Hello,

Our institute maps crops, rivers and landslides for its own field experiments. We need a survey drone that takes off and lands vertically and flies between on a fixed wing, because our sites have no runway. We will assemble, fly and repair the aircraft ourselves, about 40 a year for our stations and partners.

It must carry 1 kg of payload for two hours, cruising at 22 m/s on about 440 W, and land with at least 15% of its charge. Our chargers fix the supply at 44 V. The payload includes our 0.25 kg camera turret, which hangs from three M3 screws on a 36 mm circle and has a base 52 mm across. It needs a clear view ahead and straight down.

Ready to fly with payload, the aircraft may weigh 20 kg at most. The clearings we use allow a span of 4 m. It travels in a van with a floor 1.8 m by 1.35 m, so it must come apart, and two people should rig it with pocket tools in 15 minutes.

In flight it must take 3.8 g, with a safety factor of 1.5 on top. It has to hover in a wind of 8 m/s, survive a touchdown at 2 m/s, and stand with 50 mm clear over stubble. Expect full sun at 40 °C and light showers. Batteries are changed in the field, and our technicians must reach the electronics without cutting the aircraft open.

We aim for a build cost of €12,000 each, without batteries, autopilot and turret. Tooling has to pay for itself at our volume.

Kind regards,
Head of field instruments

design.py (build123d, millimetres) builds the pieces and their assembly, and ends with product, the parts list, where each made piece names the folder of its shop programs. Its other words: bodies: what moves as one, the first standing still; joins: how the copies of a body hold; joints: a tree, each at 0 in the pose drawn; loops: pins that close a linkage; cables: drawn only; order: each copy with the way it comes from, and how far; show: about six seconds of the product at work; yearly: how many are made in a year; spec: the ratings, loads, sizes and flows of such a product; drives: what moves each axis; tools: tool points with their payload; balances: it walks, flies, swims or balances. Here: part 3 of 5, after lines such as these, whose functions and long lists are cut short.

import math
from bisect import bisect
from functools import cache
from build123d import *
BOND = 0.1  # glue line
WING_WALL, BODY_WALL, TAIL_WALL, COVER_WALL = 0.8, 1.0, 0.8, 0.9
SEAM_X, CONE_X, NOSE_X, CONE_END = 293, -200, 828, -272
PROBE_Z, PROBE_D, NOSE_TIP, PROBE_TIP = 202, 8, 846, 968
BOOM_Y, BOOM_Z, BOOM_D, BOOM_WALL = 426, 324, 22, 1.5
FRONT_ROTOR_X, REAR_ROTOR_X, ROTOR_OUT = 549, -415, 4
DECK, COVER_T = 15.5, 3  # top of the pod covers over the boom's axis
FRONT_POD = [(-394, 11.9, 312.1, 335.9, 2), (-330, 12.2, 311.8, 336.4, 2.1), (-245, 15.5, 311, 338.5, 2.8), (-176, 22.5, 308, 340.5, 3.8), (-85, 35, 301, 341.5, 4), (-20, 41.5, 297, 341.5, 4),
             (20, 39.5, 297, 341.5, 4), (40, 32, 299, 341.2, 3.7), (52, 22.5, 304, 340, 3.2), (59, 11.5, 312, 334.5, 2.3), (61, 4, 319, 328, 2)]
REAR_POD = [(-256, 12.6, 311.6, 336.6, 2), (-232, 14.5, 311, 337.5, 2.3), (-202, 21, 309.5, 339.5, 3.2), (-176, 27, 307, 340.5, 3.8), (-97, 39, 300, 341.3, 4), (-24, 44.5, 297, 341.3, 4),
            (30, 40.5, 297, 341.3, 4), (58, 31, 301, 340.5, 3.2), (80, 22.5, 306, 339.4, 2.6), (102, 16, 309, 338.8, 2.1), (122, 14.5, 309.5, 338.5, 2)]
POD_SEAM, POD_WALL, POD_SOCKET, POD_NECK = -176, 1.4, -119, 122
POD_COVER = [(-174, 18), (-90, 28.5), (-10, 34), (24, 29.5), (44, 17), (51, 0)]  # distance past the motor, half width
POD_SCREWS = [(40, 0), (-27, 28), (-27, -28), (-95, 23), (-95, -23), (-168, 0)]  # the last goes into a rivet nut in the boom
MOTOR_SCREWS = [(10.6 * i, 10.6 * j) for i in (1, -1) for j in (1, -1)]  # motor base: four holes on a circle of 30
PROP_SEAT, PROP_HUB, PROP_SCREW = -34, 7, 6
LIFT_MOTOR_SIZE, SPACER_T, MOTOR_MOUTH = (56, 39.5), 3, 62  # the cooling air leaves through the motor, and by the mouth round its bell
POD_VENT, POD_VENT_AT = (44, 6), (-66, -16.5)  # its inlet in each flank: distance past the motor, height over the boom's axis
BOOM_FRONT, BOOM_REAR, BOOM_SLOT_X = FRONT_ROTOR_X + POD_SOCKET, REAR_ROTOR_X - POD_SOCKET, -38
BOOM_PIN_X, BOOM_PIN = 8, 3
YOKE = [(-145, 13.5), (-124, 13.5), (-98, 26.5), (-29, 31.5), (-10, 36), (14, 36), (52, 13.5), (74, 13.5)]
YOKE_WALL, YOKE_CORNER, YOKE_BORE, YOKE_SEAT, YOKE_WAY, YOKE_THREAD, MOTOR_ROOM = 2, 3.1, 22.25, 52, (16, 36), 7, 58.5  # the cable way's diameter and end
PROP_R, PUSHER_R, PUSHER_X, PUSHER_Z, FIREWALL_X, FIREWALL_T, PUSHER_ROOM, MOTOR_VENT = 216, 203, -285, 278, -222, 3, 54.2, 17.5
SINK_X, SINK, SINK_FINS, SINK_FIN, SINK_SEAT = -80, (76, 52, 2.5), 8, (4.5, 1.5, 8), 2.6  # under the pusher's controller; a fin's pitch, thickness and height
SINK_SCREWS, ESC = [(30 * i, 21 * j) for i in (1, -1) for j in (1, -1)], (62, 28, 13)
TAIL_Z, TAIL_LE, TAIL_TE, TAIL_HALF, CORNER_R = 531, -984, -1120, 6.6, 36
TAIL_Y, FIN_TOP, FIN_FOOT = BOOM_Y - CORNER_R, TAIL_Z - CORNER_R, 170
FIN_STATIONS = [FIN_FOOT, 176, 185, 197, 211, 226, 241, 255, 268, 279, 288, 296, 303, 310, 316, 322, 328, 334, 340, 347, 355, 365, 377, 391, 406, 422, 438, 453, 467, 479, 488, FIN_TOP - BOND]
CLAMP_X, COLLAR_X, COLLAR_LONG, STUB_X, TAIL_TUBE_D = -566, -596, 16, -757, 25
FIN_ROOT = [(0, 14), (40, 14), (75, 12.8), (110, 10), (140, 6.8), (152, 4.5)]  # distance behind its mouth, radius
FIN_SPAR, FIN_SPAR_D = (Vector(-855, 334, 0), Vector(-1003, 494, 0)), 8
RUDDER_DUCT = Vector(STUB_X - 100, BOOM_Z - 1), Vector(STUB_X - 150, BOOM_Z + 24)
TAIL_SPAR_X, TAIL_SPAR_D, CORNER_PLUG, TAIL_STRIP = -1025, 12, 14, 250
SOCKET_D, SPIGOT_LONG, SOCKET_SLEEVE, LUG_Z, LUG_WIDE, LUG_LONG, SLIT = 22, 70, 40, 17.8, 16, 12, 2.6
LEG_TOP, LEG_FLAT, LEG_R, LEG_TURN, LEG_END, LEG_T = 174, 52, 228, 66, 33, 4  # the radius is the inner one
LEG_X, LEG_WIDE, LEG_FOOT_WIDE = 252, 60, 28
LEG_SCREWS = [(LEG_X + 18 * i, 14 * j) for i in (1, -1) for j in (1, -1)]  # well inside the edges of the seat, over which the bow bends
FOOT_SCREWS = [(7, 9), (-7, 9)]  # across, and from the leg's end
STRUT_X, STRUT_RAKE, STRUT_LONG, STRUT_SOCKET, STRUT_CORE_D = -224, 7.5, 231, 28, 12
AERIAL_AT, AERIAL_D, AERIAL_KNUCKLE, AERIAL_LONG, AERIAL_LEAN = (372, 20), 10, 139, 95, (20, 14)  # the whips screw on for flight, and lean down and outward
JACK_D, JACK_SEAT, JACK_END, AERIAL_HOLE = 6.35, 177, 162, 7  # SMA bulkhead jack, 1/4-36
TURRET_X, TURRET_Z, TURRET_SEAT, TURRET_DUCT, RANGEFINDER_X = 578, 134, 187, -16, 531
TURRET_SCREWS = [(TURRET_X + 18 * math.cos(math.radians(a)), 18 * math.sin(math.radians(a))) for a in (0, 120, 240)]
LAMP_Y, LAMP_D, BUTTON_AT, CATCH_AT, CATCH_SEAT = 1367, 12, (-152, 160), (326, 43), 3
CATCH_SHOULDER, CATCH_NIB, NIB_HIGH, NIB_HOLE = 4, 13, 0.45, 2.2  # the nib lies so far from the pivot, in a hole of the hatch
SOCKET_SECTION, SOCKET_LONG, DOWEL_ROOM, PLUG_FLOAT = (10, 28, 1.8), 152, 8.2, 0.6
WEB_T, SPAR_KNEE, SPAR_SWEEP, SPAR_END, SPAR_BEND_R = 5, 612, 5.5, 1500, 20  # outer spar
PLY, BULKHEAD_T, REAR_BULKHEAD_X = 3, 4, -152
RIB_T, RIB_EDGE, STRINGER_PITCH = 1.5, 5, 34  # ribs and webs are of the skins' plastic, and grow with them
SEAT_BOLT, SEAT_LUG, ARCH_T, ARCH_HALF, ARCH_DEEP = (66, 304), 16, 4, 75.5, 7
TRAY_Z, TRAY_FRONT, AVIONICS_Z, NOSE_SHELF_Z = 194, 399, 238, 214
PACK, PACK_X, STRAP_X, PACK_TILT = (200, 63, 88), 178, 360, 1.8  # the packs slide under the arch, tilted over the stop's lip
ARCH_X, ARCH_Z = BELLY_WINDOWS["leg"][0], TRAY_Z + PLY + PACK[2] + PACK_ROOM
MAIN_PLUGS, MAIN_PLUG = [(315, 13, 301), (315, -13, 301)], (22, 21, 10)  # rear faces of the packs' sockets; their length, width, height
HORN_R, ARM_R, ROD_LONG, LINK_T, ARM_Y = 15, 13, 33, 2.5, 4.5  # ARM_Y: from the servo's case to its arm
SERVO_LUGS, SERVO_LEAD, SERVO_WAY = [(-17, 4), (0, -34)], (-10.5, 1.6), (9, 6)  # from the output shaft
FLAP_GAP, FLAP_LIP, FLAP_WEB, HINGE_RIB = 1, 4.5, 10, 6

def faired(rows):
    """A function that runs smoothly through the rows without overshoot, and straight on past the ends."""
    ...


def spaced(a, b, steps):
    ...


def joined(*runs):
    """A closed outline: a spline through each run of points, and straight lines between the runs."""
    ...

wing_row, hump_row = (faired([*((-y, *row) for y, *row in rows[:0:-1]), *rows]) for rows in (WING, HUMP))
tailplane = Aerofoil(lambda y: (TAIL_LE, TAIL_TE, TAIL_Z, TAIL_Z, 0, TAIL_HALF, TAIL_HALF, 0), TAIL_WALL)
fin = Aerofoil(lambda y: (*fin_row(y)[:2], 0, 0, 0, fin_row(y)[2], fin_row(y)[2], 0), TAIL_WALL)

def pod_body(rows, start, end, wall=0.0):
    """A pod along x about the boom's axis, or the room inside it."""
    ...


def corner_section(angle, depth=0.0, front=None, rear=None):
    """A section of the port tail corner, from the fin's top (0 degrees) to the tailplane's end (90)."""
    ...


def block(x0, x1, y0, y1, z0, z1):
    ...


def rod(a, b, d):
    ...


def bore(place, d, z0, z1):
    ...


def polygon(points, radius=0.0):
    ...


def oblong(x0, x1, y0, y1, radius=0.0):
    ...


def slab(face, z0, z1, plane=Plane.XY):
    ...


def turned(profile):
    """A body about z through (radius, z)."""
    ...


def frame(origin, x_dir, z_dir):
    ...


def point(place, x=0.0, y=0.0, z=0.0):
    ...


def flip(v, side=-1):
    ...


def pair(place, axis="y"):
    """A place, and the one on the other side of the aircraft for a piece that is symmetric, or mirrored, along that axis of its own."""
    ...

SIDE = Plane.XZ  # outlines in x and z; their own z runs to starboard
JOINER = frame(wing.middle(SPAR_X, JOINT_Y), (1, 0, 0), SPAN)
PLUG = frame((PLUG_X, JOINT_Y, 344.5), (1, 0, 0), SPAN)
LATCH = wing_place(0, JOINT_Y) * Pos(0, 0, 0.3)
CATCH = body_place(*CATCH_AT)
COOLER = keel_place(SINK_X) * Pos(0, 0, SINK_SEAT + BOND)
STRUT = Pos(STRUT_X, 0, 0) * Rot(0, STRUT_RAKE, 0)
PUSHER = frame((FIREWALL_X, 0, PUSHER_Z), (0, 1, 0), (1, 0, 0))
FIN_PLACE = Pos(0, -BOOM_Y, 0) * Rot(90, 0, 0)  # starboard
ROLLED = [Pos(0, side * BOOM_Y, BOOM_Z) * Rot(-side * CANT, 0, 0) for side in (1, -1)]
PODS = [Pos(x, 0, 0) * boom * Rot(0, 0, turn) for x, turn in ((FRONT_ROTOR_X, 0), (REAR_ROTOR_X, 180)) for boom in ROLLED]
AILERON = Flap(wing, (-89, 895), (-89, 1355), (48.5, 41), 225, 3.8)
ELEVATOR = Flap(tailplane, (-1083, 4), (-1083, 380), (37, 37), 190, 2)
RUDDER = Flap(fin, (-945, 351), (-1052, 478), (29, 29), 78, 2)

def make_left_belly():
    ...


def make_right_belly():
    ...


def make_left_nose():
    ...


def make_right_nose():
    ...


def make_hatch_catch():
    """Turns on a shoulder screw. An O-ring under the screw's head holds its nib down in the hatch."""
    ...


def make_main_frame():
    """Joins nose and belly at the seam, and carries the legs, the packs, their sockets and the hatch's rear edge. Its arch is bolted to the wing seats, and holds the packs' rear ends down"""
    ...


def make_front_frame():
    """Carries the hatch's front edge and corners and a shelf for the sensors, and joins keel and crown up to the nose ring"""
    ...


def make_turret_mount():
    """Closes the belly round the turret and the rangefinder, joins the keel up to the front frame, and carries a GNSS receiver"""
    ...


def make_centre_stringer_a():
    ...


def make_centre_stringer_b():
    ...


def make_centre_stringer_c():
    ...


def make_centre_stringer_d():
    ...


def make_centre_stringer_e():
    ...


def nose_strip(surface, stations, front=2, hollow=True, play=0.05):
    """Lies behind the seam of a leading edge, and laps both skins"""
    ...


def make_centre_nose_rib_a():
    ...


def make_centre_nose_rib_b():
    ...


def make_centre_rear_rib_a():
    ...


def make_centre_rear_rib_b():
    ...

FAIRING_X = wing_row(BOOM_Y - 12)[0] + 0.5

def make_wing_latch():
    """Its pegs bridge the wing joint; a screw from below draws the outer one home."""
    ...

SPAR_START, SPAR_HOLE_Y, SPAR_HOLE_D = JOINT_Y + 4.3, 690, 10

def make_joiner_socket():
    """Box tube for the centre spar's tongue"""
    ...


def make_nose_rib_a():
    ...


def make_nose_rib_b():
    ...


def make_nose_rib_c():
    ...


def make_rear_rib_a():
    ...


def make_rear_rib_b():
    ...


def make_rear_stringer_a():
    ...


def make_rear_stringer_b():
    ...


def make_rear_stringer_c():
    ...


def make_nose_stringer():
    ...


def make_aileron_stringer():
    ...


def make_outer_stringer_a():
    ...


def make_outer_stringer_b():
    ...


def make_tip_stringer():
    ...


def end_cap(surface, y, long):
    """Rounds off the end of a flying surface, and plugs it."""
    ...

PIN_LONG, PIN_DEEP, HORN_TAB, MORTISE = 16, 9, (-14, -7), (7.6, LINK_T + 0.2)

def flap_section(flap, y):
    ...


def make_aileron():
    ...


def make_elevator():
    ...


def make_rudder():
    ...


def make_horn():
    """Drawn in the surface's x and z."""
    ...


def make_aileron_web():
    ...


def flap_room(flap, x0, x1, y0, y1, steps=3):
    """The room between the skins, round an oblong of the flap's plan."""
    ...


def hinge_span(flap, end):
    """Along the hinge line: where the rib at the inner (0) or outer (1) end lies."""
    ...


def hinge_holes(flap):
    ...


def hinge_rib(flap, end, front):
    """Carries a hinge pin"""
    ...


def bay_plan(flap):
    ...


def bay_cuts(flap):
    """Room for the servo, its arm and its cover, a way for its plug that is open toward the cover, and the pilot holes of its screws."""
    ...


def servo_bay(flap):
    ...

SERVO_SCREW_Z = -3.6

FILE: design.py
@cache
def make_servo_cover_a():
    """Its two screws hold the servo's lugs too."""
    with BuildPart() as cover:
        with BuildSketch(Plane.XY.offset(-6.2)):
            add(oblong(-21.8, 9.2, -38.2, 8.7, 1.4))
        extrude(amount=5.45)
        add([block(-23, 8.2, -30.2, 0.2, -5.15, 0), block(-12.5, 8.2, -30.2, 7.7, -5.15, 0), block(-13, -8, -40, 10, -1.2, 0)], mode=Mode.SUBTRACT)
        add(slab(oblong(-8.2, 8, ARM_Y - 1.9, ARM_Y + 1.9, 1), -10, 0), mode=Mode.SUBTRACT)
        add([rod((x, y, -10), (x, y, z), d) for x, y in SERVO_LUGS for d, z in ((2.5, 0), (4.8, SERVO_SCREW_Z))], mode=Mode.SUBTRACT)
    return cover.part


def make_servo_cover_b():
    return mirror(make_servo_cover_a(), Plane.XZ)


# ---------------------------------------------------------------- booms and pods
def tube(d, wall, long):
    with BuildPart() as part:
        with BuildSketch():
            Circle(d / 2)
            Circle(d / 2 - wall, mode=Mode.SUBTRACT)
        extrude(amount=long)
    return part.part


BOOM_NUTS = (FRONT_ROTOR_X + POD_SCREWS[-1][0], REAR_ROTOR_X - POD_SCREWS[-1][0])
BOOM_SLOT, RIVET_NUT, NUT_HEAD = (44, 13), (5, 2.7, 10.55), 5.8  # the nut's diameter, and its foot and top over the boom's axis: its head lies inside the tube's outline
NUT_SINK = NUT_HEAD + BOOM_D - 2 * RIVET_NUT[2]


def make_boom():
    """Along x, with the cable slot toward -y. The holes of the rivet nuts and the pin go through both walls, so that it serves on either side."""
    with BuildPart() as boom:
        with BuildSketch(Plane.YZ.offset(BOOM_REAR)):
            Circle(BOOM_D / 2)
            Circle(BOOM_D / 2 - BOOM_WALL, mode=Mode.SUBTRACT)
        extrude(amount=BOOM_FRONT - BOOM_REAR)
        with BuildSketch(Plane.XZ):
            with Locations((BOOM_SLOT_X, 0)):
                SlotOverall(*BOOM_SLOT)
        extrude(amount=BOOM_D, mode=Mode.SUBTRACT)
        with Locations(*(Pos(x, 0, 0) * Rot(turn, 0, 0) * Pos(0, 0, BOOM_D / 2) for x in BOOM_NUTS for turn in (0, 180))):
            CounterSinkHole(RIVET_NUT[0] / 2, NUT_SINK / 2, BOOM_D / 2, 90)
        add(rod((BOOM_PIN_X, 0, -BOOM_D), (BOOM_PIN_X, 0, BOOM_D), BOOM_PIN + BOND / 2), mode=Mode.SUBTRACT)
    return boom.part


def make_slot_liner():
    """Keeps the cables off the edge of the boom's slot"""
    with BuildPart() as liner:
        with BuildSketch(Plane.XZ):
            with Locations((BOOM_SLOT_X, 0)):
                SlotOverall(*(size - 2 * BOND for size in BOOM_SLOT))
                SlotOverall(*(size - 2.4 for size in BOOM_SLOT), mode=Mode.SUBTRACT)
        extrude(amount=BOOM_D)
        add(along_x(BOOM_D - BOND, -99, 99) - along_x(BOOM_D - 2 * BOOM_WALL - 1.4, -99, 99), mode=Mode.INTERSECT)
    return liner.part


def pod_cover_outline(grow=0.0):
    run = [*(Vector(s, -w) for s, w in POD_COVER[:-1]), *(Vector(s, w) for s, w in POD_COVER[::-1])]
    face = Face(Wire([Edge.make_spline(run), Edge.make_line(run[-1], run[0])]))
    face = face.fillet_2d(4, face.vertices())
    if not grow:
        return face
    edge = Edge.make_spline(run)
    run = [edge @ f + (edge % f).cross(Vector(0, 0, 1)) * grow for f in spaced(0, 1, 30)]
    return Face(Wire([Edge.make_spline(run), Edge.make_line(run[-1], run[0])]))


def along_x(d, s0, s1):
    return rod((s0, 0, 0), (s1, 0, 0), d)


def drilled(d, mouth, end):
    """A blind hole along x, with the drill's point."""
    return frame((mouth, 0, 0), (0, 1, 0), (end - mouth, 0, 0)) * turned([(0, 0), (d / 2, 0), (d / 2, abs(end - mouth)), (0, abs(end - mouth) + 0.3 * d)])


def cover_room(opening):
    """The pod's flat top, the recess of its cover, the opening under that, and the cooling air's inlets and mouth."""
    seat, (long, high), (s, z) = DECK - COVER_T, POD_VENT, POD_VENT_AT
    return [block(-500, 200, -60, 60, DECK, 30), slab(pod_cover_outline(0.25), seat, 30), opening, rod((0, ROTOR_OUT, -40), (0, ROTOR_OUT, 30), MOTOR_ROOM), rod((*POD_SCREWS[-1], 0), (*POD_SCREWS[-1], 30), 3.4),
            rod((0, ROTOR_OUT, -40), (0, ROTOR_OUT, -seat - 2), MOTOR_MOUTH), slab(oblong(s - long / 2, s + long / 2, z - high / 2, z + high / 2, 2), -60, 60, SIDE)]


@cache
def make_left_front_pod():
    """About the boom's axis, with the motor at x = 0, a little toward +y."""
    seat, room_end = DECK - COVER_T, 54
    keep = [block(-200, 200, -60, 60, seat - 1.8, 30), along_x(BOOM_D + 3.2, -200, POD_SOCKET + 2), block(POD_SOCKET - 1, POD_SOCKET + 2, -60, 60, -40, 40),
            *(rod((x, y, seat - 7.5), (x, y, 30), 8.4) for x, y in POD_SCREWS[:-1]), block(POD_SCREWS[0][0], 60, -1.5, 1.5, seat - 6, 30),
            block(-200, POD_SEAM + 3, -60, 60, -40, 40), block(room_end, 200, -60, 60, -40, 40)]
    opening = slab(pod_cover_outline(-4) & oblong(POD_SOCKET + 2.5, 99, -60, 60), seat - 3, 30).cut(*(rod((x, y, 0), (x, y, 40), 9) for x, y in POD_SCREWS[:-1]), block(POD_SCREWS[0][0], 99, -3.5, 3.5, 0, 40))
    with BuildPart() as shell:
        add(pod_body(FRONT_POD, POD_SEAM, FRONT_POD[-1][0]))
        add(pod_body(FRONT_POD, POD_SEAM, room_end, POD_WALL).cut(*keep), mode=Mode.SUBTRACT)
        for cut in cover_room(opening):
            add(cut, mode=Mode.SUBTRACT)
        add([along_x(BOOM_D + 2 * BOND, -200, POD_SOCKET), along_x(BOOM_D - 3, -200, POD_SOCKET + 4), *(rod((x, y, seat - 6.2), (x, y, 30), 4) for x, y in POD_SCREWS[:-1])], mode=Mode.SUBTRACT)
        add([rod((POD_SOCKET - 4, y, 0), (POD_SOCKET + 4, y, 0), 7) for y in (-21, 21)], mode=Mode.SUBTRACT)  # the powder runs out here
    return shell.part


def make_right_front_pod():
    return mirror(make_left_front_pod(), Plane.XZ)


def yoke_outline(grow=0.0):
    plan = polygon([*((s, -w) for s, w in YOKE), *YOKE[::-1]])
    plan = Face(plan.outer_wire().offset_2d(grow, Kind.INTERSECTION)) if grow else plan
    return plan.fillet_2d(8 + grow, [v for v in plan.vertices() if YOKE[0][0] + 9 < v.X < YOKE[-1][0] - 9])


@cache
def yoke_plan():
    """Two rails round controller and motor. On the inboard side, a guard wall parts the way of the tail's leads from the motor's bell."""
    def disc(x, y, r):
        return Pos(x, y, 0) * Face(Wire.make_circle(r))
    motor = disc(0, ROTOR_OUT, MOTOR_ROOM / 2)
    guard = (disc(0, ROTOR_OUT, MOTOR_ROOM / 2 + YOKE_WALL) - motor) & polygon([(0, ROTOR_OUT), (-60, -32), (0, -60), (60, -60), (60, 40)])
    room = (yoke_outline(-YOKE_WALL) & oblong(POD_SOCKET + 2, YOKE_SEAT - 6, -60, 60)).cut(guard, oblong(YOKE_SEAT - 32, 99, -3, 60) - motor, *(disc(x, y, 3.5) for x, y in POD_SCREWS[:-1]))
    return yoke_outline() - offset(offset(max(room.faces(), key=lambda face: face.area), -YOKE_CORNER), YOKE_CORNER)


def make_pod_yoke():
    """Carries the boom on, round the rear motor, to the tail socket, and takes the cover's screws. Turned over, it serves on the other side"""
    half = DECK - COVER_T
    with BuildPart() as yoke:
        extrude(yoke_plan(), amount=half, both=True)
        (front, _), (rear, _) = YOKE[0], YOKE[-1]
        add([drilled(YOKE_BORE, front, POD_SOCKET), drilled(BOOM_D - 2 * BOOM_WALL, front, POD_SOCKET + 10), drilled(YOKE_BORE, rear, YOKE_SEAT), drilled(YOKE_WAY[0], rear, YOKE_WAY[1])], mode=Mode.SUBTRACT)
        for x, y in POD_SCREWS[:-1]:
            add([rod((x, y, -half), (x, y, half), 2.5), *(rod((x, y, side * half), (x, y, side * (half - YOKE_THREAD)), 3) for side in (1, -1))], mode=Mode.SUBTRACT)
    return yoke.part


@cache
def rear_shell():
    """The rear pod from the wing to the tail socket, with frames that grip the yoke."""
    seat, start, sleeve = DECK - COVER_T, REAR_ROTOR_X - wing_row(BOOM_Y - 13)[1] + 0.5, POD_NECK - SOCKET_SLEEVE
    keep = [block(POD_SEAM, 200, -60, 60, seat - 1.8, 30), block(-300, 200, -60, 60, DECK - POD_WALL, 30), along_x(BOOM_D + 3.2, POD_SEAM, POD_SEAM + 16),
            *(block(s - half, s + half, -60, 60, -40, 40) for s, half in ((POD_SEAM, 1), (YOKE[0][0] + 10, 1.5), (0, 3), (YOKE_SEAT + 4, 1.5)))]
    with BuildPart() as shell:
        add(pod_body(REAR_POD, start, POD_NECK))
        add(pod_body(REAR_POD, -222, YOKE[-1][0] - 4, POD_WALL).cut(*keep), mode=Mode.SUBTRACT)
        for cut in (*cover_room(slab(pod_cover_outline(-4) & oblong(YOKE[0][0], 99, -60, 60), 0, 30)), slab(yoke_outline(1.5 * BOND), -seat - 1.5 * BOND, seat + 1.5 * BOND)):
            add(cut, mode=Mode.SUBTRACT)
        add([along_x(BOOM_D + 2 * BOND, -300, POD_SOCKET), along_x(YOKE_BORE, YOKE_SEAT, 200), along_x(TAIL_TUBE_D + BOND, sleeve, 200)], mode=Mode.SUBTRACT)
    return shell.part


@cache
def make_right_rear_fairing():
    """The rear pod ahead of its motor. Parted there to go over the yoke and fit the printer"""
    with BuildPart() as shell:
        add(rear_shell())
        split(bisect_by=Plane.YZ.offset(-BOND / 2), keep=Keep.BOTTOM)
    return shell.part


def make_left_rear_fairing():
    return mirror(make_right_rear_fairing(), Plane.XZ)


@cache
def make_right_rear_pod():
    with BuildPart() as shell:
        add(rear_shell())
        split(bisect_by=Plane.YZ.offset(BOND / 2), keep=Keep.TOP)
    return shell.part


def make_left_rear_pod():
    return mirror(make_right_rear_pod(), Plane.XZ)


def make_front_fairing():
    """Runs the pod out into the boom. Parted from it to fit the printer"""
    with BuildPart() as cone:
        add(pod_body(FRONT_POD, FAIRING_X - FRONT_ROTOR_X, POD_SEAM - BOND))
        add([block(-500, 0, -60, 60, DECK, 30), along_x(BOOM_D + 2 * BOND, -500, 0)], mode=Mode.SUBTRACT)
        add(pod_body(FRONT_POD, -250, POD_SEAM - 3, POD_WALL) & block(-500, 0, -60, 60, -40, DECK - POD_WALL), mode=Mode.SUBTRACT)
    return cone.part


FIN_FIELD, FIN_FIELD_DEEP = [(-158, 13), (-52, 18.5)], 0.6  # distance past the motor, half width
FIN_GROOVES, GROOVE_LONG, GROOVE_X, GROOVE_WIDE, GROOVE_DEEP = [4.2 * k - 10.5 for k in range(6)], 88, -102, 2.7, 2


def fin_field():
    return polygon([*((s, -w) for s, w in FIN_FIELD), *FIN_FIELD[::-1]], 4)


@cache
def make_pod_cover_a():
    """Motor mount, and heat sink of its controller. Its top is z = 0."""
    with BuildPart() as cover:
        extrude(pod_cover_outline(), amount=COVER_T, dir=(0, 0, -1))
        extrude(fin_field(), amount=FIN_FIELD_DEEP, dir=(0, 0, -1), mode=Mode.SUBTRACT)
        with BuildSketch():
            with Locations(*((GROOVE_X, y) for y in FIN_GROOVES)):
                SlotOverall(GROOVE_LONG, GROOVE_WIDE)
        extrude(amount=-GROOVE_DEEP, mode=Mode.SUBTRACT)
        with Locations(*POD_SCREWS):
            Hole(1.7)
        with Locations((0, ROTOR_OUT)):
            Hole(5.5)
            with Locations(*MOTOR_SCREWS):
                CounterSinkHole(1.7, 3.4, counter_sink_angle=90)
    return cover.part


def make_pod_cover_b():
    return mirror(make_pod_cover_a(), Plane.XZ)


def make_motor_spacer():
    """Four arms between a lift motor and its cover, which leave the vents in the motor's base open"""
    with BuildPart() as spacer:
        with BuildSketch():
            Circle(10)
            for x, y in MOTOR_SCREWS[:2]:
                SlotCenterPoint((0, 0), (x, y), 9.5)
            with Locations(*MOTOR_SCREWS):
                Circle(1.7, mode=Mode.SUBTRACT)
            Circle(5.5, mode=Mode.SUBTRACT)
        extrude(amount=SPACER_T)
    return spacer.part


# ---------------------------------------------------------------- tail
NECK_X = REAR_ROTOR_X - POD_NECK
SOCKET_ENDS = (COLLAR_X, CLAMP_X - LUG_LONG / 2, CLAMP_X + LUG_LONG / 2, NECK_X, NECK_X + SOCKET_SLEEVE - 0.5, REAR_ROTOR_X - YOKE_SEAT - 0.5)
SOCKET_OUTSIDE, SOCKET_WAY, SOCKET_DEEP, SLIT_END = 27, 18, SPIGOT_LONG + 14, CLAMP_X + 20
TAIL_PLUG_X, TAIL_PLUG_LONG, RECEPTACLE_D, RECEPTACLE_LONG = COLLAR_X + SPIGOT_LONG, 12, 20, 25  # they meet at the spigot's nose
# Three upright pins clock the joint: the spigot's key runs in the socket's slit, the others hold plug and receptacle. Distance ahead of the mouth, top over the axis
KEY_PIN, PLUG_PIN, RECEPTACLE_PIN, TAIL_PIN = (18, 13.2), (SPIGOT_LONG - 6, 10.8), (SPIGOT_LONG + 19, 12.3), 2


def clamp_outline():
    """The clamp band and its lug, in y and z."""
    with BuildSketch() as band:
        Circle(14.5)
        add(oblong(-LUG_WIDE / 2, LUG_WIDE / 2, 0, LUG_Z + LUG_LONG / 2 + 0.5, 0.4))
        fillet(band.vertices().filter_by(lambda v: 10 < v.Y < 14), 4.1)
    return band.face()


def make_tail_socket():
    """Along x about the boom's axis; its front end is bonded in the pod's yoke. The screw and nut in its lug draw the slit shut on the tail's spigot."""
    mouth, band_rear, band_front, neck, step, end = SOCKET_ENDS
    band = clamp_outline()
    with BuildPart() as socket:
        add([along_x(SOCKET_OUTSIDE, mouth, neck), along_x(TAIL_TUBE_D - BOND, neck, step), along_x(BOOM_D, step, end), slab(band, band_rear, band_front, Plane.YZ)])
        add(block(band_rear - 1, band_front + 1, -20, 20, LUG_Z, 40) - rod((CLAMP_X, -20, LUG_Z), (CLAMP_X, 20, LUG_Z), LUG_LONG), mode=Mode.SUBTRACT)
        add([along_x(SOCKET_WAY, mouth, end), along_x(RECEPTACLE_D, mouth, TAIL_PLUG_X + RECEPTACLE_LONG), along_x(SOCKET_D, mouth, mouth + SOCKET_DEEP)], mode=Mode.SUBTRACT)
        chamfer(socket.edges().filter_by(GeomType.CIRCLE).group_by(Axis.X)[0], 0.5)
        add(slab(oblong(mouth - 5, SLIT_END, -SLIT / 2, SLIT / 2, SLIT / 2 - 0.02), 0, 30), mode=Mode.SUBTRACT)
        add([rod((CLAMP_X, -12, LUG_Z), (CLAMP_X, 12, LUG_Z), 4.5), bore(Pos(mouth + RECEPTACLE_PIN[0], 0, 0), TAIL_PIN + BOND / 2, 0, 20)], mode=Mode.SUBTRACT)
    return socket.part


SPIGOT = [(SOCKET_D / 2 - 1.03, SPIGOT_LONG), (SOCKET_D / 2 - 0.03, SPIGOT_LONG - 1), (SOCKET_D / 2 - 0.03, 0), (SOCKET_OUTSIDE / 2, 0), (SOCKET_OUTSIDE / 2, -COLLAR_LONG),
          (TAIL_TUBE_D / 2 - 1.05, -COLLAR_LONG), (TAIL_TUBE_D / 2 - 1.05, -COLLAR_LONG - 29.5), (TAIL_TUBE_D / 2 - 1.55, -COLLAR_LONG - 30)]  # radius, length ahead of the socket's mouth
SPIGOT_WAY = 18


def make_tail_spigot():
    """The red collar; its front end goes into the socket, its rear end is bonded in the tail tube while it sits there."""
    with BuildPart() as spigot:
        with BuildSketch(Plane.XZ):
            Polygon((SPIGOT_WAY / 2, SPIGOT[-1][1]), *SPIGOT[::-1], (SPIGOT_WAY / 2, SPIGOT[0][1]), align=None)
        revolve(axis=Axis.Z)
        add([rod((0, 0, z), (0, 20, z), TAIL_PIN + BOND / 2) for z, _ in (KEY_PIN, PLUG_PIN)], mode=Mode.SUBTRACT)
    return spigot.part


TAIL_TUBE_END = STUB_X - 38
TAIL_TUBE_LONG, TAIL_SPAR_LONG, FIN_SPAR_LONG = COLLAR_X - COLLAR_LONG - TAIL_TUBE_END, 2 * (TAIL_Y - CORNER_PLUG - 0.2), round((FIN_SPAR[1] - FIN_SPAR[0]).length - 1)
FIN_SPAR_WAY = (FIN_SPAR[1] - FIN_SPAR[0]).normalized()


def make_tail_tube():
    return tube(TAIL_TUBE_D, 1, TAIL_TUBE_LONG)


def make_tailplane_spar():
    return tube(TAIL_SPAR_D, 1, TAIL_SPAR_LONG)


def make_fin_spar():
    return tube(FIN_SPAR_D, 1, FIN_SPAR_LONG)


root_row = faired(FIN_ROOT)


def fin_notch():
    """Where the root fairing stands through a fin's skin."""
    def half(x):
        r = root_row(STUB_X - x)[0] + 0.35
        return math.sqrt(max(r * r - min(max(fin.on(x, BOOM_Z + s * r, 1, TAIL_WALL).Z, 0) for s in (1, -1)) ** 2, 0))
    run = [(STUB_X, FIN_ROOT[0][1] + 0.35), *((x, max(half(x), 3.4)) for x in spaced(STUB_X - 45, STUB_X - FIN_ROOT[-1][0] - 0.4, 8))]
    face = polygon([*((x, BOOM_Z + w) for x, w in run), *((x, BOOM_Z - w) for x, w in run[::-1])])
    return slab(face.fillet_2d(1.6, face.vertices().sort_by(Axis.X)[:2]), -30, 30)


@cache
def make_right_fin_outer_skin():
    with BuildPart() as skin:
        add(fin.half[1].shell(FIN_STATIONS))
        add([fin_notch(), RUDDER.gap(1)], mode=Mode.SUBTRACT)
    return skin.part


def make_left_fin_outer_skin():
    return mirror(make_right_fin_outer_skin(), Plane.XY)


@cache
def make_right_fin_inner_skin():
    with BuildPart() as skin:
        add(fin.half[-1].shell(FIN_STATIONS))
        add([fin_notch(), RUDDER.gap(-1), RUDDER.window()], mode=Mode.SUBTRACT)
    return skin.part


def make_left_fin_inner_skin():
    return mirror(make_right_fin_inner_skin(), Plane.XY)


def make_fin_root():
    """Takes the tail tube and the fin's spar."""
    def line(d, x0, x1):
        return rod((x0, BOOM_Z, 0), (x1, BOOM_Z, 0), d)
    crown = [Vector(STUB_X - s, BOOM_Z + root_row(s)[0]) for s in spaced(0, FIN_ROOT[-1][0], 10)]
    core = [joined(*fin.section(y, x + 12, x - 14)) for y, x in ((y, FIN_SPAR[0].X + (y - FIN_SPAR[0].Y) * FIN_SPAR_WAY.X / FIN_SPAR_WAY.Y) for y in spaced(BOOM_Z + 2, BOOM_Z + 52, 6))]
    with BuildPart() as root:
        add(Solid.revolve(Face(joined(crown, [Vector(crown[-1].X, BOOM_Z)], [Vector(STUB_X, BOOM_Z)])), 360, Axis((0, BOOM_Z, 0), (1, 0, 0))))
        add(Solid.make_loft(core))
        add([line(TAIL_TUBE_D + 2 * BOND, STUB_X + 1, TAIL_TUBE_END), line(21, STUB_X, STUB_X - 72), line(14, STUB_X, STUB_X - 108)], mode=Mode.SUBTRACT)
        add([rod(FIN_SPAR[0], FIN_SPAR[1], FIN_SPAR_D + 2 * BOND), rod(FIN_SPAR[0] - FIN_SPAR_WAY * 14, FIN_SPAR[1], FIN_SPAR_D - 2), rod(*RUDDER_DUCT, 4.5)], mode=Mode.SUBTRACT)
    return root.part


@cache
def make_right_fin_core():
    """Rudder web, both hinge ribs and the servo bay in one"""
    (y0, y1), (y2, y3) = hinge_span(RUDDER, 0), hinge_span(RUDDER, 1)
    x0, x1, b0, b1 = bay_plan(RUDDER)
    web = x0 - 4
    plan = polygon([(-9, y0), (x0, y0), (x0, b0), (x1, b0), (x1, b1), (x0, b1), (x0, y3), (-9, y3), (-9, y2), (web, y2), (web, y1), (-9, y1)])
    with BuildPart() as core:
        add(flap_room(RUDDER, -9, x0, y0, y3, 16))
        add(RUDDER.place * slab(plan, -30, 30), mode=Mode.INTERSECT)
        for cut in (*bay_cuts(RUDDER), hinge_holes(RUDDER)):
            add(cut, mode=Mode.SUBTRACT)
    return core.part


def make_left_fin_core():
    return mirror(make_right_fin_core(), Plane.XY)


def make_fin_nose_strip():
    return nose_strip(fin, spaced(BOOM_Z + 28, FIN_TOP - CORNER_PLUG - 2, 8), 3, False)


def make_fin_skid():
    return end_cap(fin, FIN_FOOT, -10)


TAIL_STATIONS = spaced(BOND - TAIL_Y, TAIL_Y - BOND, 12)


def make_tailplane_nose_strip():
    """A third of the span."""
    return nose_strip(tailplane, [BOND - TAIL_STRIP / 2, TAIL_STRIP / 2 - BOND])


def make_tailplane_upper_skin():
    with BuildPart() as skin:
        add(tailplane.half[1].shell(TAIL_STATIONS))
        add(ELEVATOR.gap(1, -ELEVATOR.long - 8 - FLAP_GAP), mode=Mode.SUBTRACT)
    return skin.part


def make_tailplane_lower_skin():
    with BuildPart() as skin:
        add(tailplane.half[-1].shell(TAIL_STATIONS))
        add([ELEVATOR.gap(-1, -ELEVATOR.long - 8 - FLAP_GAP), ELEVATOR.window(), ELEVATOR.window().mirror(Plane.XZ)], mode=Mode.SUBTRACT)
    return skin.part


@cache
def make_left_elevator_bay():
    return servo_bay(ELEVATOR)


def make_right_elevator_bay():
    return mirror(make_left_elevator_bay(), Plane.XZ)


def make_elevator_end_rib():
    return hinge_rib(ELEVATOR, 1, 18)


def make_elevator_middle_rib():
    """Stands between the two elevators, in their outline."""
    y0, y1 = hinge_span(ELEVATOR, 0)
    with BuildPart() as part:
        add(ELEVATOR.place * Solid.make_loft([flap_section(ELEVATOR, y0), flap_section(ELEVATOR, y1)], ruled=True))
        add(ELEVATOR.place * block(0, FLAP_WEB - RIB_T / 2 - BOND, y0, y1, -ELEVATOR.noses[0] + 0.55, ELEVATOR.noses[0] - 0.55))
        add(hinge_holes(ELEVATOR), mode=Mode.SUBTRACT)
    return part.part


@cache
def make_left_tail_corner():
    """Turns the fin into the tailplane, and plugs both."""
    spar = [flip(point(FIN_PLACE, *p)) for p in FIN_SPAR]
    down = (spar[0] - spar[1]).normalized()
    with BuildPart() as corner:
        add(Solid.make_loft([corner_section(a) for a in spaced(0, 90, 6)]))
        add(Solid.extrude(Face(corner_section(0, TAIL_WALL + 0.25, TAIL_LE - 5, TAIL_LE - 48)), down * (CORNER_PLUG / -down.Z)))
        add(Solid.extrude(Face(corner_section(90, tailplane.under, TAIL_LE - 5, TAIL_LE - 72)), (0, -CORNER_PLUG, 0)))
        add(rod((TAIL_SPAR_X, TAIL_Y - 5, TAIL_Z), (TAIL_SPAR_X, TAIL_Y - CORNER_PLUG - 18, TAIL_Z), TAIL_SPAR_D - 2.2))
        add(Solid.make_loft([corner_section(a, 1.2, TAIL_LE - 4, TAIL_LE - 100) for a in spaced(7, 85, 6)]), mode=Mode.SUBTRACT)
        add([rod(spar[0], spar[1], FIN_SPAR_D + 2 * BOND), rod(spar[0], spar[1] - down * 11, 5), rod((TAIL_SPAR_X - 20, TAIL_Y + 5, TAIL_Z), (TAIL_SPAR_X - 20, TAIL_Y - 30, TAIL_Z), 6)], mode=Mode.SUBTRACT)
    return corner.part


def make_right_tail_corner():
    return mirror(make_left_tail_corner(), Plane.XZ)


# ---------------------------------------------------------------- legs
LEG_ARC = math.radians(LEG_TURN) * (LEG_R + LEG_T / 2)
LEG_HALF = LEG_FLAT + LEG_ARC + LEG_END
LEG_TIP = Pos(LEG_X, LEG_FLAT, LEG_TOP - LEG_T - LEG_R) * Rot(-LEG_TURN, 0, 0) * Pos(0, LEG_END, LEG_R + LEG_T)  # on its outer face, y along the leg


def leg_width(s):
    return LEG_WIDE + (LEG_FOOT_WIDE - LEG_WIDE) * max(s - LEG_FLAT, 0) / (LEG_HALF - LEG_FLAT)


def make_leg_bow():
    """Both front legs in one strip."""
    def cut_at(angle, past=0.0):
        half = leg_width(LEG_FLAT + LEG_ARC * angle / LEG_TURN + past) / 2
        return Pos(LEG_X, LEG_FLAT, LEG_TOP - LEG_T - LEG_R) * Rot(-angle, 0, 0) * Wire.make_polygon([(i * half, past, LEG_R + h) for i, h in ((-1, 0), (1, 0), (1, LEG_T), (-1, LEG_T))])
    with BuildPart() as bow:
        add([block(LEG_X - LEG_WIDE / 2, LEG_X + LEG_WIDE / 2, 0, LEG_FLAT, LEG_TOP - LEG_T, LEG_TOP), Solid.make_loft([cut_at(a) for a in spaced(0, LEG_TURN, 8)]), Solid.make_loft([cut_at(LEG_TURN), cut_at(LEG_TURN, LEG_END)], ruled=True)])
        add([bore(LEG_TIP * Pos(x, -s, 0), 3, -LEG_T - 1, 1) for x, s in FOOT_SCREWS], mode=Mode.SUBTRACT)
        mirror(about=Plane.XZ)
        add([rod((x, y, 100), (x, y, 200), 5.5) for x, y in LEG_SCREWS], mode=Mode.SUBTRACT)
    return bow.part


def make_foot():
    """The shoe of a front leg, on the port side."""
    y = LEG_TIP.position.Y
    with BuildPart() as foot:
        with BuildSketch():
            add(oblong(LEG_X - 17, LEG_X + 17, y - 9, y + 24, 6))
        extrude(amount=3.5)
        add(LEG_TIP * slab(oblong(-15, 15, -15, 4, 3), -LEG_T - 1, 2.5) & block(0, 500, 0, 500, 1, 99))
        add([LEG_TIP * block(-20, 20, -30, 0, -20, 0), *(bore(LEG_TIP * Pos(x, -s, 0), 3.4, -1, 4) for x, s in FOOT_SCREWS)], mode=Mode.SUBTRACT)
    return foot.part


STRUT_CORE = (5, STRUT_LONG + STRUT_SOCKET)


def make_rear_strut():
    with BuildPart() as strut:
        for along, chord, thick in ((2, 23, 15.6), (22, 20, 14.6), (55, 20, 14.2), (100, 21.5, 14.2), (170, 26, 14.4), (STRUT_LONG, 31, 15)):
            with BuildSketch(Plane(STRUT).offset(along)):
                Ellipse(chord / 2, thick / 2)
        loft()
        with BuildSketch():
            with Locations((STRUT_X - 3, 0)):
                Ellipse(26, 11)
        extrude(amount=4.5)
        add([bore(STRUT, STRUT_CORE_D + 0.1, STRUT_CORE[0], 300), bore(STRUT, 4, -5, 10)], mode=Mode.SUBTRACT)
    return strut.part


def make_strut_core():
    return tube(STRUT_CORE_D, 2, STRUT_CORE[1] - STRUT_CORE[0])


# ---------------------------------------------------------------- bought units, modelled to their outside sizes
def screw(kind, d, long):
    """The origin is under the head; a countersunk screw's is on top."""
    head, high = {"cap": ({3: 5.5, 4: 7}.get(d), d), "button": (1.9 * d, 0.55 * d), "tapping": (1.9 * d, 0.83 * d), "sunk": (2.24 * d, 0)}[kind]
    r, point_long = head / 2, 0.8 * d if kind == "tapping" else 0.12 * d
    crown = {"cap": [(r, 0), (r, 0.9 * high), (0.9 * r, high)], "button": [(r, 0), (r, 0.15 * high), (0.78 * r, 0.66 * high), (0.42 * r, high)],
             "tapping": [(r, 0), (r, 0.55 * high), (0.66 * r, high)], "sunk": [(r, 0)]}[kind]
    with BuildPart() as part:
        add(turned([(0, -long), (d / 2 - (0.4 * d if kind == "tapping" else point_long), -long), (d / 2, point_long - long), (d / 2, -0.62 * d if kind == "sunk" else 0), *crown, (0, high)]))
        with BuildSketch(Plane.XY.offset(high)):
            RegularPolygon(0.37 * d if kind != "cap" else 0.45 * d, 6)
        extrude(amount=-0.35 * d, mode=Mode.SUBTRACT)
    return part.part


def shoulder_screw(d, long, shoulder, high):
    """The origin is under the head."""
    with BuildPart() as part:
        add(turned([(0, -high - long), (d / 2 - 0.4, -high - long), (d / 2, 0.4 - high - long), (d / 2, -high), (shoulder / 2, -high), (shoulder / 2, 0), (3.75, 0), (3.75, 1.5), (3.3, 1.9), (0, 1.9)]))
        with BuildSketch(Plane.XY.offset(1.9)):
            RegularPolygon(1, 6, major_radius=False)
        extrude(amount=-1.5, mode=Mode.SUBTRACT)
    return part.part


def set_screw(d, long):
    with BuildPart() as part:
        add(turned([(0, -long), (d / 3, -long), (d / 2, d / 6 - long), (d / 2, 0), (0, 0)]))
        with BuildSketch():
            RegularPolygon(d / 4, 6, major_radius=False)
        extrude(amount=-0.4 * d, mode=Mode.SUBTRACT)
    return part.part


def ring(inside, outside, z0, z1):
    return turned([(inside / 2, z0), (outside / 2, z0), (outside / 2, z1), (inside / 2, z1)])


def pin(d, long):
    return turned([(0, 0), (0.4 * d, 0), (d / 2, d / 10), (d / 2, long - d / 10), (0.4 * d, long), (0, long)])


def hex_nut(locking=False):
    """M4."""
    with BuildPart() as nut:
        with BuildSketch():
            RegularPolygon(3.5, 6, major_radius=False)
        extrude(amount=3.2)
        if locking:
            add(ring(4, 6.6, 3.2, 5))
        Hole(2)
    return nut.part


def case(long, wide, high, radius=2):
    """The housing of a bought module, standing on z = 0."""
    with BuildPart() as part:
        with BuildSketch():
            RectangleRounded(long, wide, radius)
        extrude(amount=high)
    return part.part


def stator(d, long, thread):
    """An outrunner's base and stack, under z = 0. Air passes the vents of the base and the slots of the stack."""
    with BuildPart() as part:
        add(turned([(3.03, -9), (5, -9), (5, 0), (d / 2 - 3, 0), (d / 2 - 2, -1), (d / 2 - 2, -7), (12, -7), (12, -10), (d / 2 - 4, -10), (d / 2 - 4, 8 - long), (9, 8 - long), (9, 4 - long), (3.03, 4 - long)]))
        add([rod((x, y, 0), (x, y, -7), thread) for x, y in MOTOR_SCREWS], mode=Mode.SUBTRACT)
        with PolarLocations(MOTOR_VENT, 4):
            Hole(4, 8)
        with BuildSketch(Plane.XY.offset(-10)):
            with PolarLocations(MOTOR_VENT - 0.5, 12):
                Circle(2.5)
        extrude(amount=-long, mode=Mode.SUBTRACT)
    return part.part


def bell(d, long, seat, shaft):
    """An outrunner's bell and shaft, with the propeller's seat and stud."""
    with BuildPart() as part:
        add(turned([(0, -3), (4.4, -3), (4.4, -8.8), (3, -8.8), (3, 3.8 - long), (d / 2 - 3.4, 3.8 - long), (d / 2 - 3.4, -8), (d / 2, -8), (d / 2, 3 - long), (d / 2 - 3, -long),
                    (11, -long), (11, seat), (shaft[0] / 2, seat), (shaft[0] / 2, seat - shaft[1]), (0, seat - shaft[1])]))
        with BuildSketch(Plane.XY.offset(-long)):
            with PolarLocations(d / 2 - 10.5, 6):
                Circle(3.2)
        extrude(amount=5, mode=Mode.SUBTRACT)
    return part.part


ROTOR_SEAT = PROP_SEAT - DECK + COVER_T + SPACER_T
PUSHER_SEAT, PUSHER_HUB, PUSHER_STUD = PUSHER_X + 6 - FIREWALL_X + FIREWALL_T, 12, 20
DRIVE_PINS = (8, -8)


def make_lift_rotor():
    with BuildPart() as rotor:
        add(bell(*LIFT_MOTOR_SIZE, ROTOR_SEAT, (4, 5)))
        add([rod((x, 0, ROTOR_SEAT), (x, 0, ROTOR_SEAT + 6.5), 3) for x in (PROP_SCREW, -PROP_SCREW)], mode=Mode.SUBTRACT)
    return rotor.part


def make_pusher_rotor():
    """Two pins on its seat drive the propeller. Its stud ends in a plain tip for the spinner's set screw."""
    with BuildPart() as rotor:
        add(bell(50, 50, PUSHER_SEAT, (8, PUSHER_STUD)))
        add(rod((0, 0, PUSHER_SEAT), (0, 0, PUSHER_SEAT - PUSHER_STUD - 5), 6))
        add([rod((0, y, PUSHER_SEAT), (0, y, PUSHER_SEAT - 5), 3) for y in DRIVE_PINS])
    return rotor.part

def propeller(tip, pitch, chord, hub, hole, coning):
    """Two blades under z = 0. Turned counter-clockwise seen from above, they push toward +z."""
    rows = [(8, 0.36, 0.36), (24, 0.42, 0.27), (45, 0.8, 0.12), (68, 1, 0.085), (100, 0.92, 0.075), (140, 0.72, 0.07), (180, 0.5, 0.07), (205, 0.35, 0.08), (PROP_R, 0.16, 0.12)]  # a lift propeller's radius, share of the chord, thickness

    def section(r, share, thick):
        c, angle = chord * share, math.atan(pitch / (2 * math.pi * max(r, 55))) * min((r - 8) / 40, 1)

        def face(side):
            for a in spaced(0.12, math.pi - 0.12, 6)[::side]:
                u, v = c * (0.5 * math.cos(a) - (share - 0.36) / 4), c * (side * thick / 2 * math.sin(a) * (1 + 0.35 * math.cos(a)) + 0.03 * math.sin(a) ** 2 * min(r / 60, 1))
                yield Vector(r * tip / PROP_R, u * math.cos(angle) - v * math.sin(angle), u * math.sin(angle) + v * math.cos(angle) - hub / 2 + coning * (r / PROP_R) ** 2)
        return joined(list(face(1)), list(face(-1)))
    row = faired(rows)
    blade = Solid.make_loft([section(r, *row(r)) for r in (8, 18, 30, 44, 60, 78, 98, 120, 142, 163, 181, 195, 205, 212, PROP_R)])
    with BuildPart() as prop:
        add([rod((0, 0, 0), (0, 0, -hub), 24), blade, blade.rotate(Axis.Z, 180)])
        add(rod((0, 0, 1), (0, 0, -hub - 1), hole), mode=Mode.SUBTRACT)
    return prop.part


@cache
def make_ccw_propeller():
    with BuildPart() as prop:
        add(propeller(PROP_R, 147, 40, PROP_HUB, 4.05, 3))
        add([rod((x, 0, 1), (x, 0, -PROP_HUB - 1), 3.2) for x in (PROP_SCREW, -PROP_SCREW)], mode=Mode.SUBTRACT)
    return prop.part


def make_cw_propeller():
    return mirror(make_ccw_propeller(), Plane.XZ)


def make_servo_case():
    """The output shaft stands on the origin, along y."""
    with BuildPart() as servo:
        add([block(-22, 8, -30, 0, -5, 5), *(slab(oblong(x - 3.2, x + 3.2, min(y - 3.2, -1), max(y + 3.2, -29), 1.5), -0.75, 0.75) for x, y in SERVO_LUGS)])
        add([rod((0, 0, 0), (0, -7, 0), 5.06), *(rod((x, y, -2), (x, y, 2), 2.4) for x, y in SERVO_LUGS)], mode=Mode.SUBTRACT)
    return servo.part


def make_servo_arm():
    with BuildPart() as arm:
        with BuildSketch(Plane.XZ.offset(-ARM_Y)):
            Circle(3.8)
            Polygon((-3.2, 0), (-2.2, -ARM_R), (2.2, -ARM_R), (3.2, 0), align=None)
            with Locations((0, -ARM_R)):
                Circle(2.4)
                Circle(1.025, mode=Mode.SUBTRACT)
        extrude(amount=LINK_T / 2, both=True)
        add(rod((0, -6.9, 0), (0, ARM_Y, 0), 5))
    return arm.part


def make_pushrod():
    with BuildPart() as link:
        with BuildSketch(Plane.XZ):
            for a, b in ((0, 7), (ROD_LONG - 7, ROD_LONG)):
                with Locations(((a + b) / 2, 0)):
                    SlotCenterToCenter(b - a, 4.2)
        extrude(amount=3, both=True)
        add(rod((7, 0, 0), (ROD_LONG - 7, 0, 0), 2.5))
        add([block(x - 7.2, x + 7.2, -LINK_T / 2 - 0.15, LINK_T / 2 + 0.15, -5, 5) for x in (0, ROD_LONG)], mode=Mode.SUBTRACT)
        add([rod((x, -4, 0), (x, 4, 0), 1.97) for x in (0, ROD_LONG)], mode=Mode.SUBTRACT)
    return link.part


def make_turret_base():
    with BuildPart() as base:
        add(ring(16.1, 52, TURRET_SEAT - 12, TURRET_SEAT))
        add([rod((x - TURRET_X, y, TURRET_SEAT), (x - TURRET_X, y, TURRET_SEAT - 8), 3) for x, y in TURRET_SCREWS], mode=Mode.SUBTRACT)
    return base.part


def make_turret_yoke():
    top = TURRET_SEAT - 12.2
    with BuildPart() as yoke:
        with BuildSketch(Plane.XZ):
            Polygon((-26, top), (-26, TURRET_Z - 2), (-12, TURRET_Z - 22), (12, TURRET_Z - 22), (20, TURRET_Z - 6), (20, TURRET_Z + 22), (26, TURRET_Z + 28), (26, top), align=None)
            fillet(vertices().filter_by(lambda v: v.Y < TURRET_Z), 9)
        extrude(amount=27, both=True)
        add(rod((0, 0, 90), (0, 0, top), 53), mode=Mode.INTERSECT)
        add([rod((0, -17.3, TURRET_Z), (0, 17.3, TURRET_Z), 56), rod((0, -23, TURRET_Z), (0, 23, TURRET_Z), 8.06)], mode=Mode.SUBTRACT)
        add(rod((0, 0, top - 1), (0, 0, TURRET_SEAT - 1), 16))
        add([rod((x, side * 22.6, TURRET_Z + 4), (x, side * 30, TURRET_Z + 4), 3.6) for x in (-9.5, 9.5) for side in (1, -1)], mode=Mode.SUBTRACT)  # sunk screws in the cheeks
    return yoke.part


def make_turret_camera():
    with BuildPart() as camera:
        with Locations((0, 0, TURRET_Z)):
            Sphere(24, rotation=(90, 0, 0))
        add([block(-30, 30, s * 17, s * 30, 90, 200) for s in (1, -1)], mode=Mode.SUBTRACT)
        add([rod((0, -22.8, TURRET_Z), (0, 22.8, TURRET_Z), 8), rod((0, 0, TURRET_Z + 5), (21, 0, TURRET_Z + 5), 23), rod((0, 0, TURRET_Z - 12), (21, 0, TURRET_Z - 12), 9)])
        add(block(21, 30, -30, 30, 90, 200), mode=Mode.SUBTRACT)
        add([rod((19.5, 0, TURRET_Z + 5), (30, 0, TURRET_Z + 5), 19), rod((20, 0, TURRET_Z - 12), (30, 0, TURRET_Z - 12), 6)], mode=Mode.SUBTRACT)
    return camera.part


def make_strap():
    def loop(grow):
        y, low, high = PACK[1] + 0.5 + grow, TRAY_Z - grow, TRAY_Z + PLY + PACK[2] + grow
        return polygon([(-y, TRAY_Z + PLY - grow / 2), (-52 - grow / 2, low), (52 + grow / 2, low), (y, TRAY_Z + PLY - grow / 2), (y, high), (-y, high)])
    return slab(loop(1.2) - loop(0), -10, 10, Plane.YZ)


def make_pusher_propeller():
    with BuildPart() as prop:
        add(propeller(PUSHER_R, 254, 33, PUSHER_HUB, 8.05, 0))
        add([rod((0, y, 0), (0, y, -6), 3.1) for y in DRIVE_PINS], mode=Mode.SUBTRACT)
    return prop.part


def make_grommet():
    half = [(2, WEB_T / 2 + 2), (5, WEB_T / 2 + 2), (6, WEB_T / 2 + 1.2), (6, WEB_T / 2), (SPAR_HOLE_D / 2 - 0.15, WEB_T / 2)]
    return turned([*half, *((r, -z) for r, z in half[::-1])])


def make_probe():
    """Both of its nipples point aft."""
    long = PROBE_TIP - NOSE_X
    body = turned([(0, -22), (PROBE_D / 2, -22), (PROBE_D / 2, long - 7), (3, long - 2), (1.4, long), (0.8, long), (0.8, 100), (0, 100)])
    return body.fuse(*(rod((x, 0, -21), (x, 0, -30), 2.4) for x in (2, -2)))


def make_aerial_jack():
    return turned([(0, JACK_END), (JACK_D / 2, JACK_END), (JACK_D / 2, JACK_SEAT), (4, JACK_SEAT), (4, JACK_SEAT + 12), (0, JACK_SEAT + 12)])


def make_aerial():
    """Screws onto its jack; the whip is folded aft at its knuckle."""
    r, top = AERIAL_D / 2, JACK_END + 6
    with BuildPart() as aerial:
        add(turned([(0, AERIAL_KNUCKLE), (r - 0.6, AERIAL_KNUCKLE), (r - 0.6, AERIAL_KNUCKLE + 7), (r, AERIAL_KNUCKLE + 8), (r, top - 8), (r - 0.8, top - 8), (r - 0.8, top), (JACK_D / 2, top), (JACK_D / 2, JACK_END), (0, JACK_END)]))
        with Locations((0, 0, AERIAL_KNUCKLE)):
            Sphere(r + 0.3)
        add(Pos(0, 0, AERIAL_KNUCKLE) * Rot(0, -90 - AERIAL_LEAN[0], 0) * turned([(0, 0), (r - 0.8, 0), (r - 0.8, 12), (r, 14), (r - 1, AERIAL_LONG - 3), (r - 3, AERIAL_LONG), (0, AERIAL_LONG)]))
    return aerial.part


def make_lamp():
    return turned([(0, -13), (LAMP_D / 2, -13), (LAMP_D / 2, 4), (5.2, 8), (3.2, 11), (1, 12), (0, 12)])


def make_button():
    return turned([(0, -4), (6, -4), (6, 0), (12.5, 0), (12.5, 1.2), (11, 3), (7, 3), (7, 1.8), (6, 1.8), (6, 3.4), (4, 4), (0, 4)])


def make_wing_socket():
    """Its contacts float in the housing, so that tongue and dowels bear before the plug does."""
    return block(-11, 11, -3.5, 3.5, -12, -BOND) - block(-9.5 - PLUG_FLOAT, 9.5 + PLUG_FLOAT, -2 - PLUG_FLOAT, 2 + PLUG_FLOAT, -6.5, 0)


def make_wing_plug():
    return block(-11, 11, -3.5, 3.5, BOND, 12) + slab(polygon([(-9.5, 1), (-9.5, -5), (-8.5, -6), (8.5, -6), (9.5, -5), (9.5, 1)]), -2, 2, SIDE)


def make_pack_socket():
    long, wide, high = MAIN_PLUG
    return block(0, long, -wide / 2, wide / 2, -high / 2, high / 2) - block(long - 10, long, 1.2 - wide / 2, wide / 2 - 1.2, 1.1 - high / 2, high / 2 - 1.1)


def make_pack_plug():
    long, wide, high = MAIN_PLUG
    return block(long + BOND, long + 20, -wide / 2, wide / 2, -high / 2, high / 2) + block(long - 9.7, long + 1, 1.25 - wide / 2, wide / 2 - 1.25, 1.15 - high / 2, high / 2 - 1.15)


def pin_seat(at):
    return bore(Pos(at[0] - SPIGOT_LONG, 0, 0), TAIL_PIN + BOND / 2, at[1] - 6, 20)


def make_tail_receptacle():
    return along_x(RECEPTACLE_D - BOND, 0.5, RECEPTACLE_LONG) - along_x(14.4, 0, 9.5) - pin_seat(RECEPTACLE_PIN)


def make_tail_plug():
    return along_x(SPIGOT_WAY - BOND, -TAIL_PLUG_LONG, 0) + along_x(14, -1, 9) - pin_seat(PLUG_PIN)


def make_rivet_nut():
    d, foot, top = RIVET_NUT
    return turned([(0, foot), (d / 2 - 0.6, foot), (d / 2, foot + 0.6), (d / 2, top - (NUT_HEAD - d) / 2), (NUT_HEAD / 2, top), (1.5, top), (1.5, foot + 1), (0, foot + 1)])


def make_rangefinder():
    return case(20, 30, 20).cut(*(rod((0, y, 0), (0, y, 1), 9) for y in (-6, 6)))


# ---------------------------------------------------------------- places of the small parts
OVER = Rot(180, 0, 0)
SIDES = (1, -1)
# in the order of the servos: name, surface, its place, side
SURFACES = [("left aileron", AILERON, Pos(), 0), ("right aileron", AILERON, Pos(), 1), ("left elevator", ELEVATOR, Pos(), 0), ("right elevator", ELEVATOR, Pos(), 1),
            ("right rudder", RUDDER, FIN_PLACE, 0), ("left rudder", RUDDER, FIN_PLACE, 1)]


def at_surfaces(place, axis="z"):
    """For each of the six control surfaces, the place that place(flap) gives."""
    return [pair(base * place(flap), axis)[side] for _, flap, base, side in SURFACES]


FLAPS, SERVOS, ARMS = at_surfaces(lambda f: f.place), at_surfaces(lambda f: f.servo), at_surfaces(lambda f: f.servo, "x")
SERVO_COVERS, RODS = at_surfaces(lambda f: f.servo, "y"), at_surfaces(lambda f: f.rod, "y")
HORNS = at_surfaces(lambda f: f.place * Pos(0, f.horn, 0) * Rot(90, 0, 0))
WEBS = at_surfaces(lambda f: f.place * Plane.YZ.offset(FLAP_WEB).location)
INNER_PINS = at_surfaces(lambda f: f.place * Pos(0, PIN_DEEP, 0) * Rot(90, 0, 0), "x")
OUTER_PINS = at_surfaces(lambda f: f.place * Pos(0, f.long - PIN_DEEP, 0) * Rot(-90, 0, 0), "x")
SERVO_SCREWS = [at_surfaces(lambda f: f.servo * Pos(x, y, SERVO_SCREW_Z) * OVER, "x") for x, y in SERVO_LUGS]
FINS, JOINERS, LATCHES, CATCHES, PLUGS = pair(FIN_PLACE, "z"), pair(JOINER), pair(LATCH, "x"), pair(CATCH), pair(PLUG)
FEET = [Pos(), Pos(2 * LEG_X, 0, 0) * Rot(0, 0, 180)]
BOOMS = [Pos(0, side * BOOM_Y, BOOM_Z) for side in SIDES]
TUBES, YOKES = [ROLLED[0], ROLLED[1] * OVER], [PODS[2] * OVER, PODS[3]]
AERIALS = [Pos(AERIAL_AT[0], side * AERIAL_AT[1], 0) * Rot(0, 0, -side * AERIAL_LEAN[1]) for side in SIDES]
TO_X = Plane.YZ.location
PUSHER_BASE = PUSHER * Pos(0, 0, -FIREWALL_T)
PUSHER_ROTOR = PUSHER_BASE * Rot(0, 0, 80)
SPINNER_PLACE = PUSHER_ROTOR * Pos(0, 0, PUSHER_SEAT - PUSHER_HUB) * OVER
TURRET = Pos(TURRET_X, 0, 0)
CLAMPS = [place * Pos(CLAMP_X, 0, LUG_Z) * Rot(90 * side, 0, 0) for place, side in zip(BOOMS, SIDES)]  # the screws' heads lie inboard
SEAT_BOLTS = [Pos(ARCH_X, side * SEAT_BOLT[0], SEAT_BOLT[1]) * TO_X for side in SIDES]
ESC_S, PUSHER_ESC = -79, COOLER * Pos(0, 0, SINK[2])
AUTOPILOT, AUTOPILOT_X = (76, 44, 18), -100
RADIO_AT, VIDEO_AT, AIRSPEED_AT = (8, -16, AVIONICS_Z - 14), (8, 20, AVIONICS_Z - 14), (707, 0, NOSE_SHELF_Z)
RING_ROOM = 1.6  # the shoulder of the catch's screw leaves its O-ring squeezed by a fifth

if __name__ == "__main__":
    m3x6, m3x8, catch_screw, m5x12 = screw("button", 3, 6), screw("button", 3, 8), shoulder_screw(3, 5, CATCH_SHOULDER, 6), screw("button", 5, 12)
    cap3, cap4, cap4x8, cap4x20, sunk3 = screw("cap", 3, 12), screw("cap", 4, 16), screw("cap", 4, 8), screw("cap", 4, 20), screw("sunk", 3, 12)
    tapping9, tapping13, board_screw, m3x12 = screw("tapping", 2.2, 9.5), screw("tapping", 2.2, 13), screw("tapping", 2.9, 9.5), screw("button", 3, 12)
    insert4, insert6, insert8, friction_ring, washer, nut = ring(3, 4, -4, 0), ring(3, 4, -6, 0), ring(5, 6, -8, 0), Torus(3, 1), ring(4.3, 9, 0, 0.8), hex_nut(True)
    hinge_pin, link_pin, dowel = pin(2, PIN_LONG), pin(2, 6), pin(8, 24)
    lift_stator, lift_rotor, controller, pack, gnss = stator(*LIFT_MOTOR_SIZE, 3), make_lift_rotor(), case(*ESC), case(*PACK, 4), case(40, 40, 11, 12)
    servo_case, servo_arm, pushrod, horn, lamp, wing_socket, wing_plug = make_servo_case(), make_servo_arm(), make_pushrod(), make_horn(), make_lamp(), make_wing_socket(), make_wing_plug()
    catch, latch, socket, boom, foot, front_fairing, yoke = make_hatch_catch(), make_wing_latch(), make_joiner_socket(), make_boom(), make_foot(), make_front_fairing(), make_pod_yoke()
    centre_nose_a, centre_nose_b, centre_rear_a, centre_rear_b = make_centre_nose_rib_a(), make_centre_nose_rib_b(), make_centre_rear_rib_a(), make_centre_rear_rib_b()
    nose_a, nose_b, nose_c, rear_a, rear_b = make_nose_rib_a(), make_nose_rib_b(), make_nose_rib_c(), make_rear_rib_a(), make_rear_rib_b()
    aileron, elevator, rudder, aileron_web, end_rib, cover_b, servo_cover_b = make_aileron(), make_elevator(), make_rudder(), make_aileron_web(), make_elevator_end_rib(), make_pod_cover_b(), make_servo_cover_b()
    tail_socket, spigot, tail_tube, fin_root, fin_spar, skid, cw_propeller = make_tail_socket(), make_tail_spigot(), make_tail_tube(), make_fin_root(), make_fin_spar(), make_fin_skid(), make_cw_propeller()
    centre_a, centre_b, centre_c, nose_stringer, aileron_stringer = make_centre_stringer_a(), make_centre_stringer_b(), make_centre_stringer_c(), make_nose_stringer(), make_aileron_stringer()
    centre_d, centre_e, outer_a, outer_b, spacer = make_centre_stringer_d(), make_centre_stringer_e(), make_outer_stringer_a(), make_outer_stringer_b(), make_motor_spacer()
    stringer_a, stringer_b, stringer_c, tip_stringer = make_rear_stringer_a(), make_rear_stringer_b(), make_rear_stringer_c(), make_tip_stringer()
    fin_strip, tailplane_strip, aerial, jack = make_fin_nose_strip(), make_tailplane_nose_strip(), make_aerial(), make_aerial_jack()
    assembly = Compound(children=[
        make_main_frame(),  # Main frame-1
        make_left_belly(),  # Left belly-1
        make_right_belly(),  # Right belly-1
        make_left_nose(),  # Left nose-1
        make_right_nose(),  # Right nose-1
        make_front_frame(),  # Front frame-1
        make_turret_mount(),  # Turret mount-1
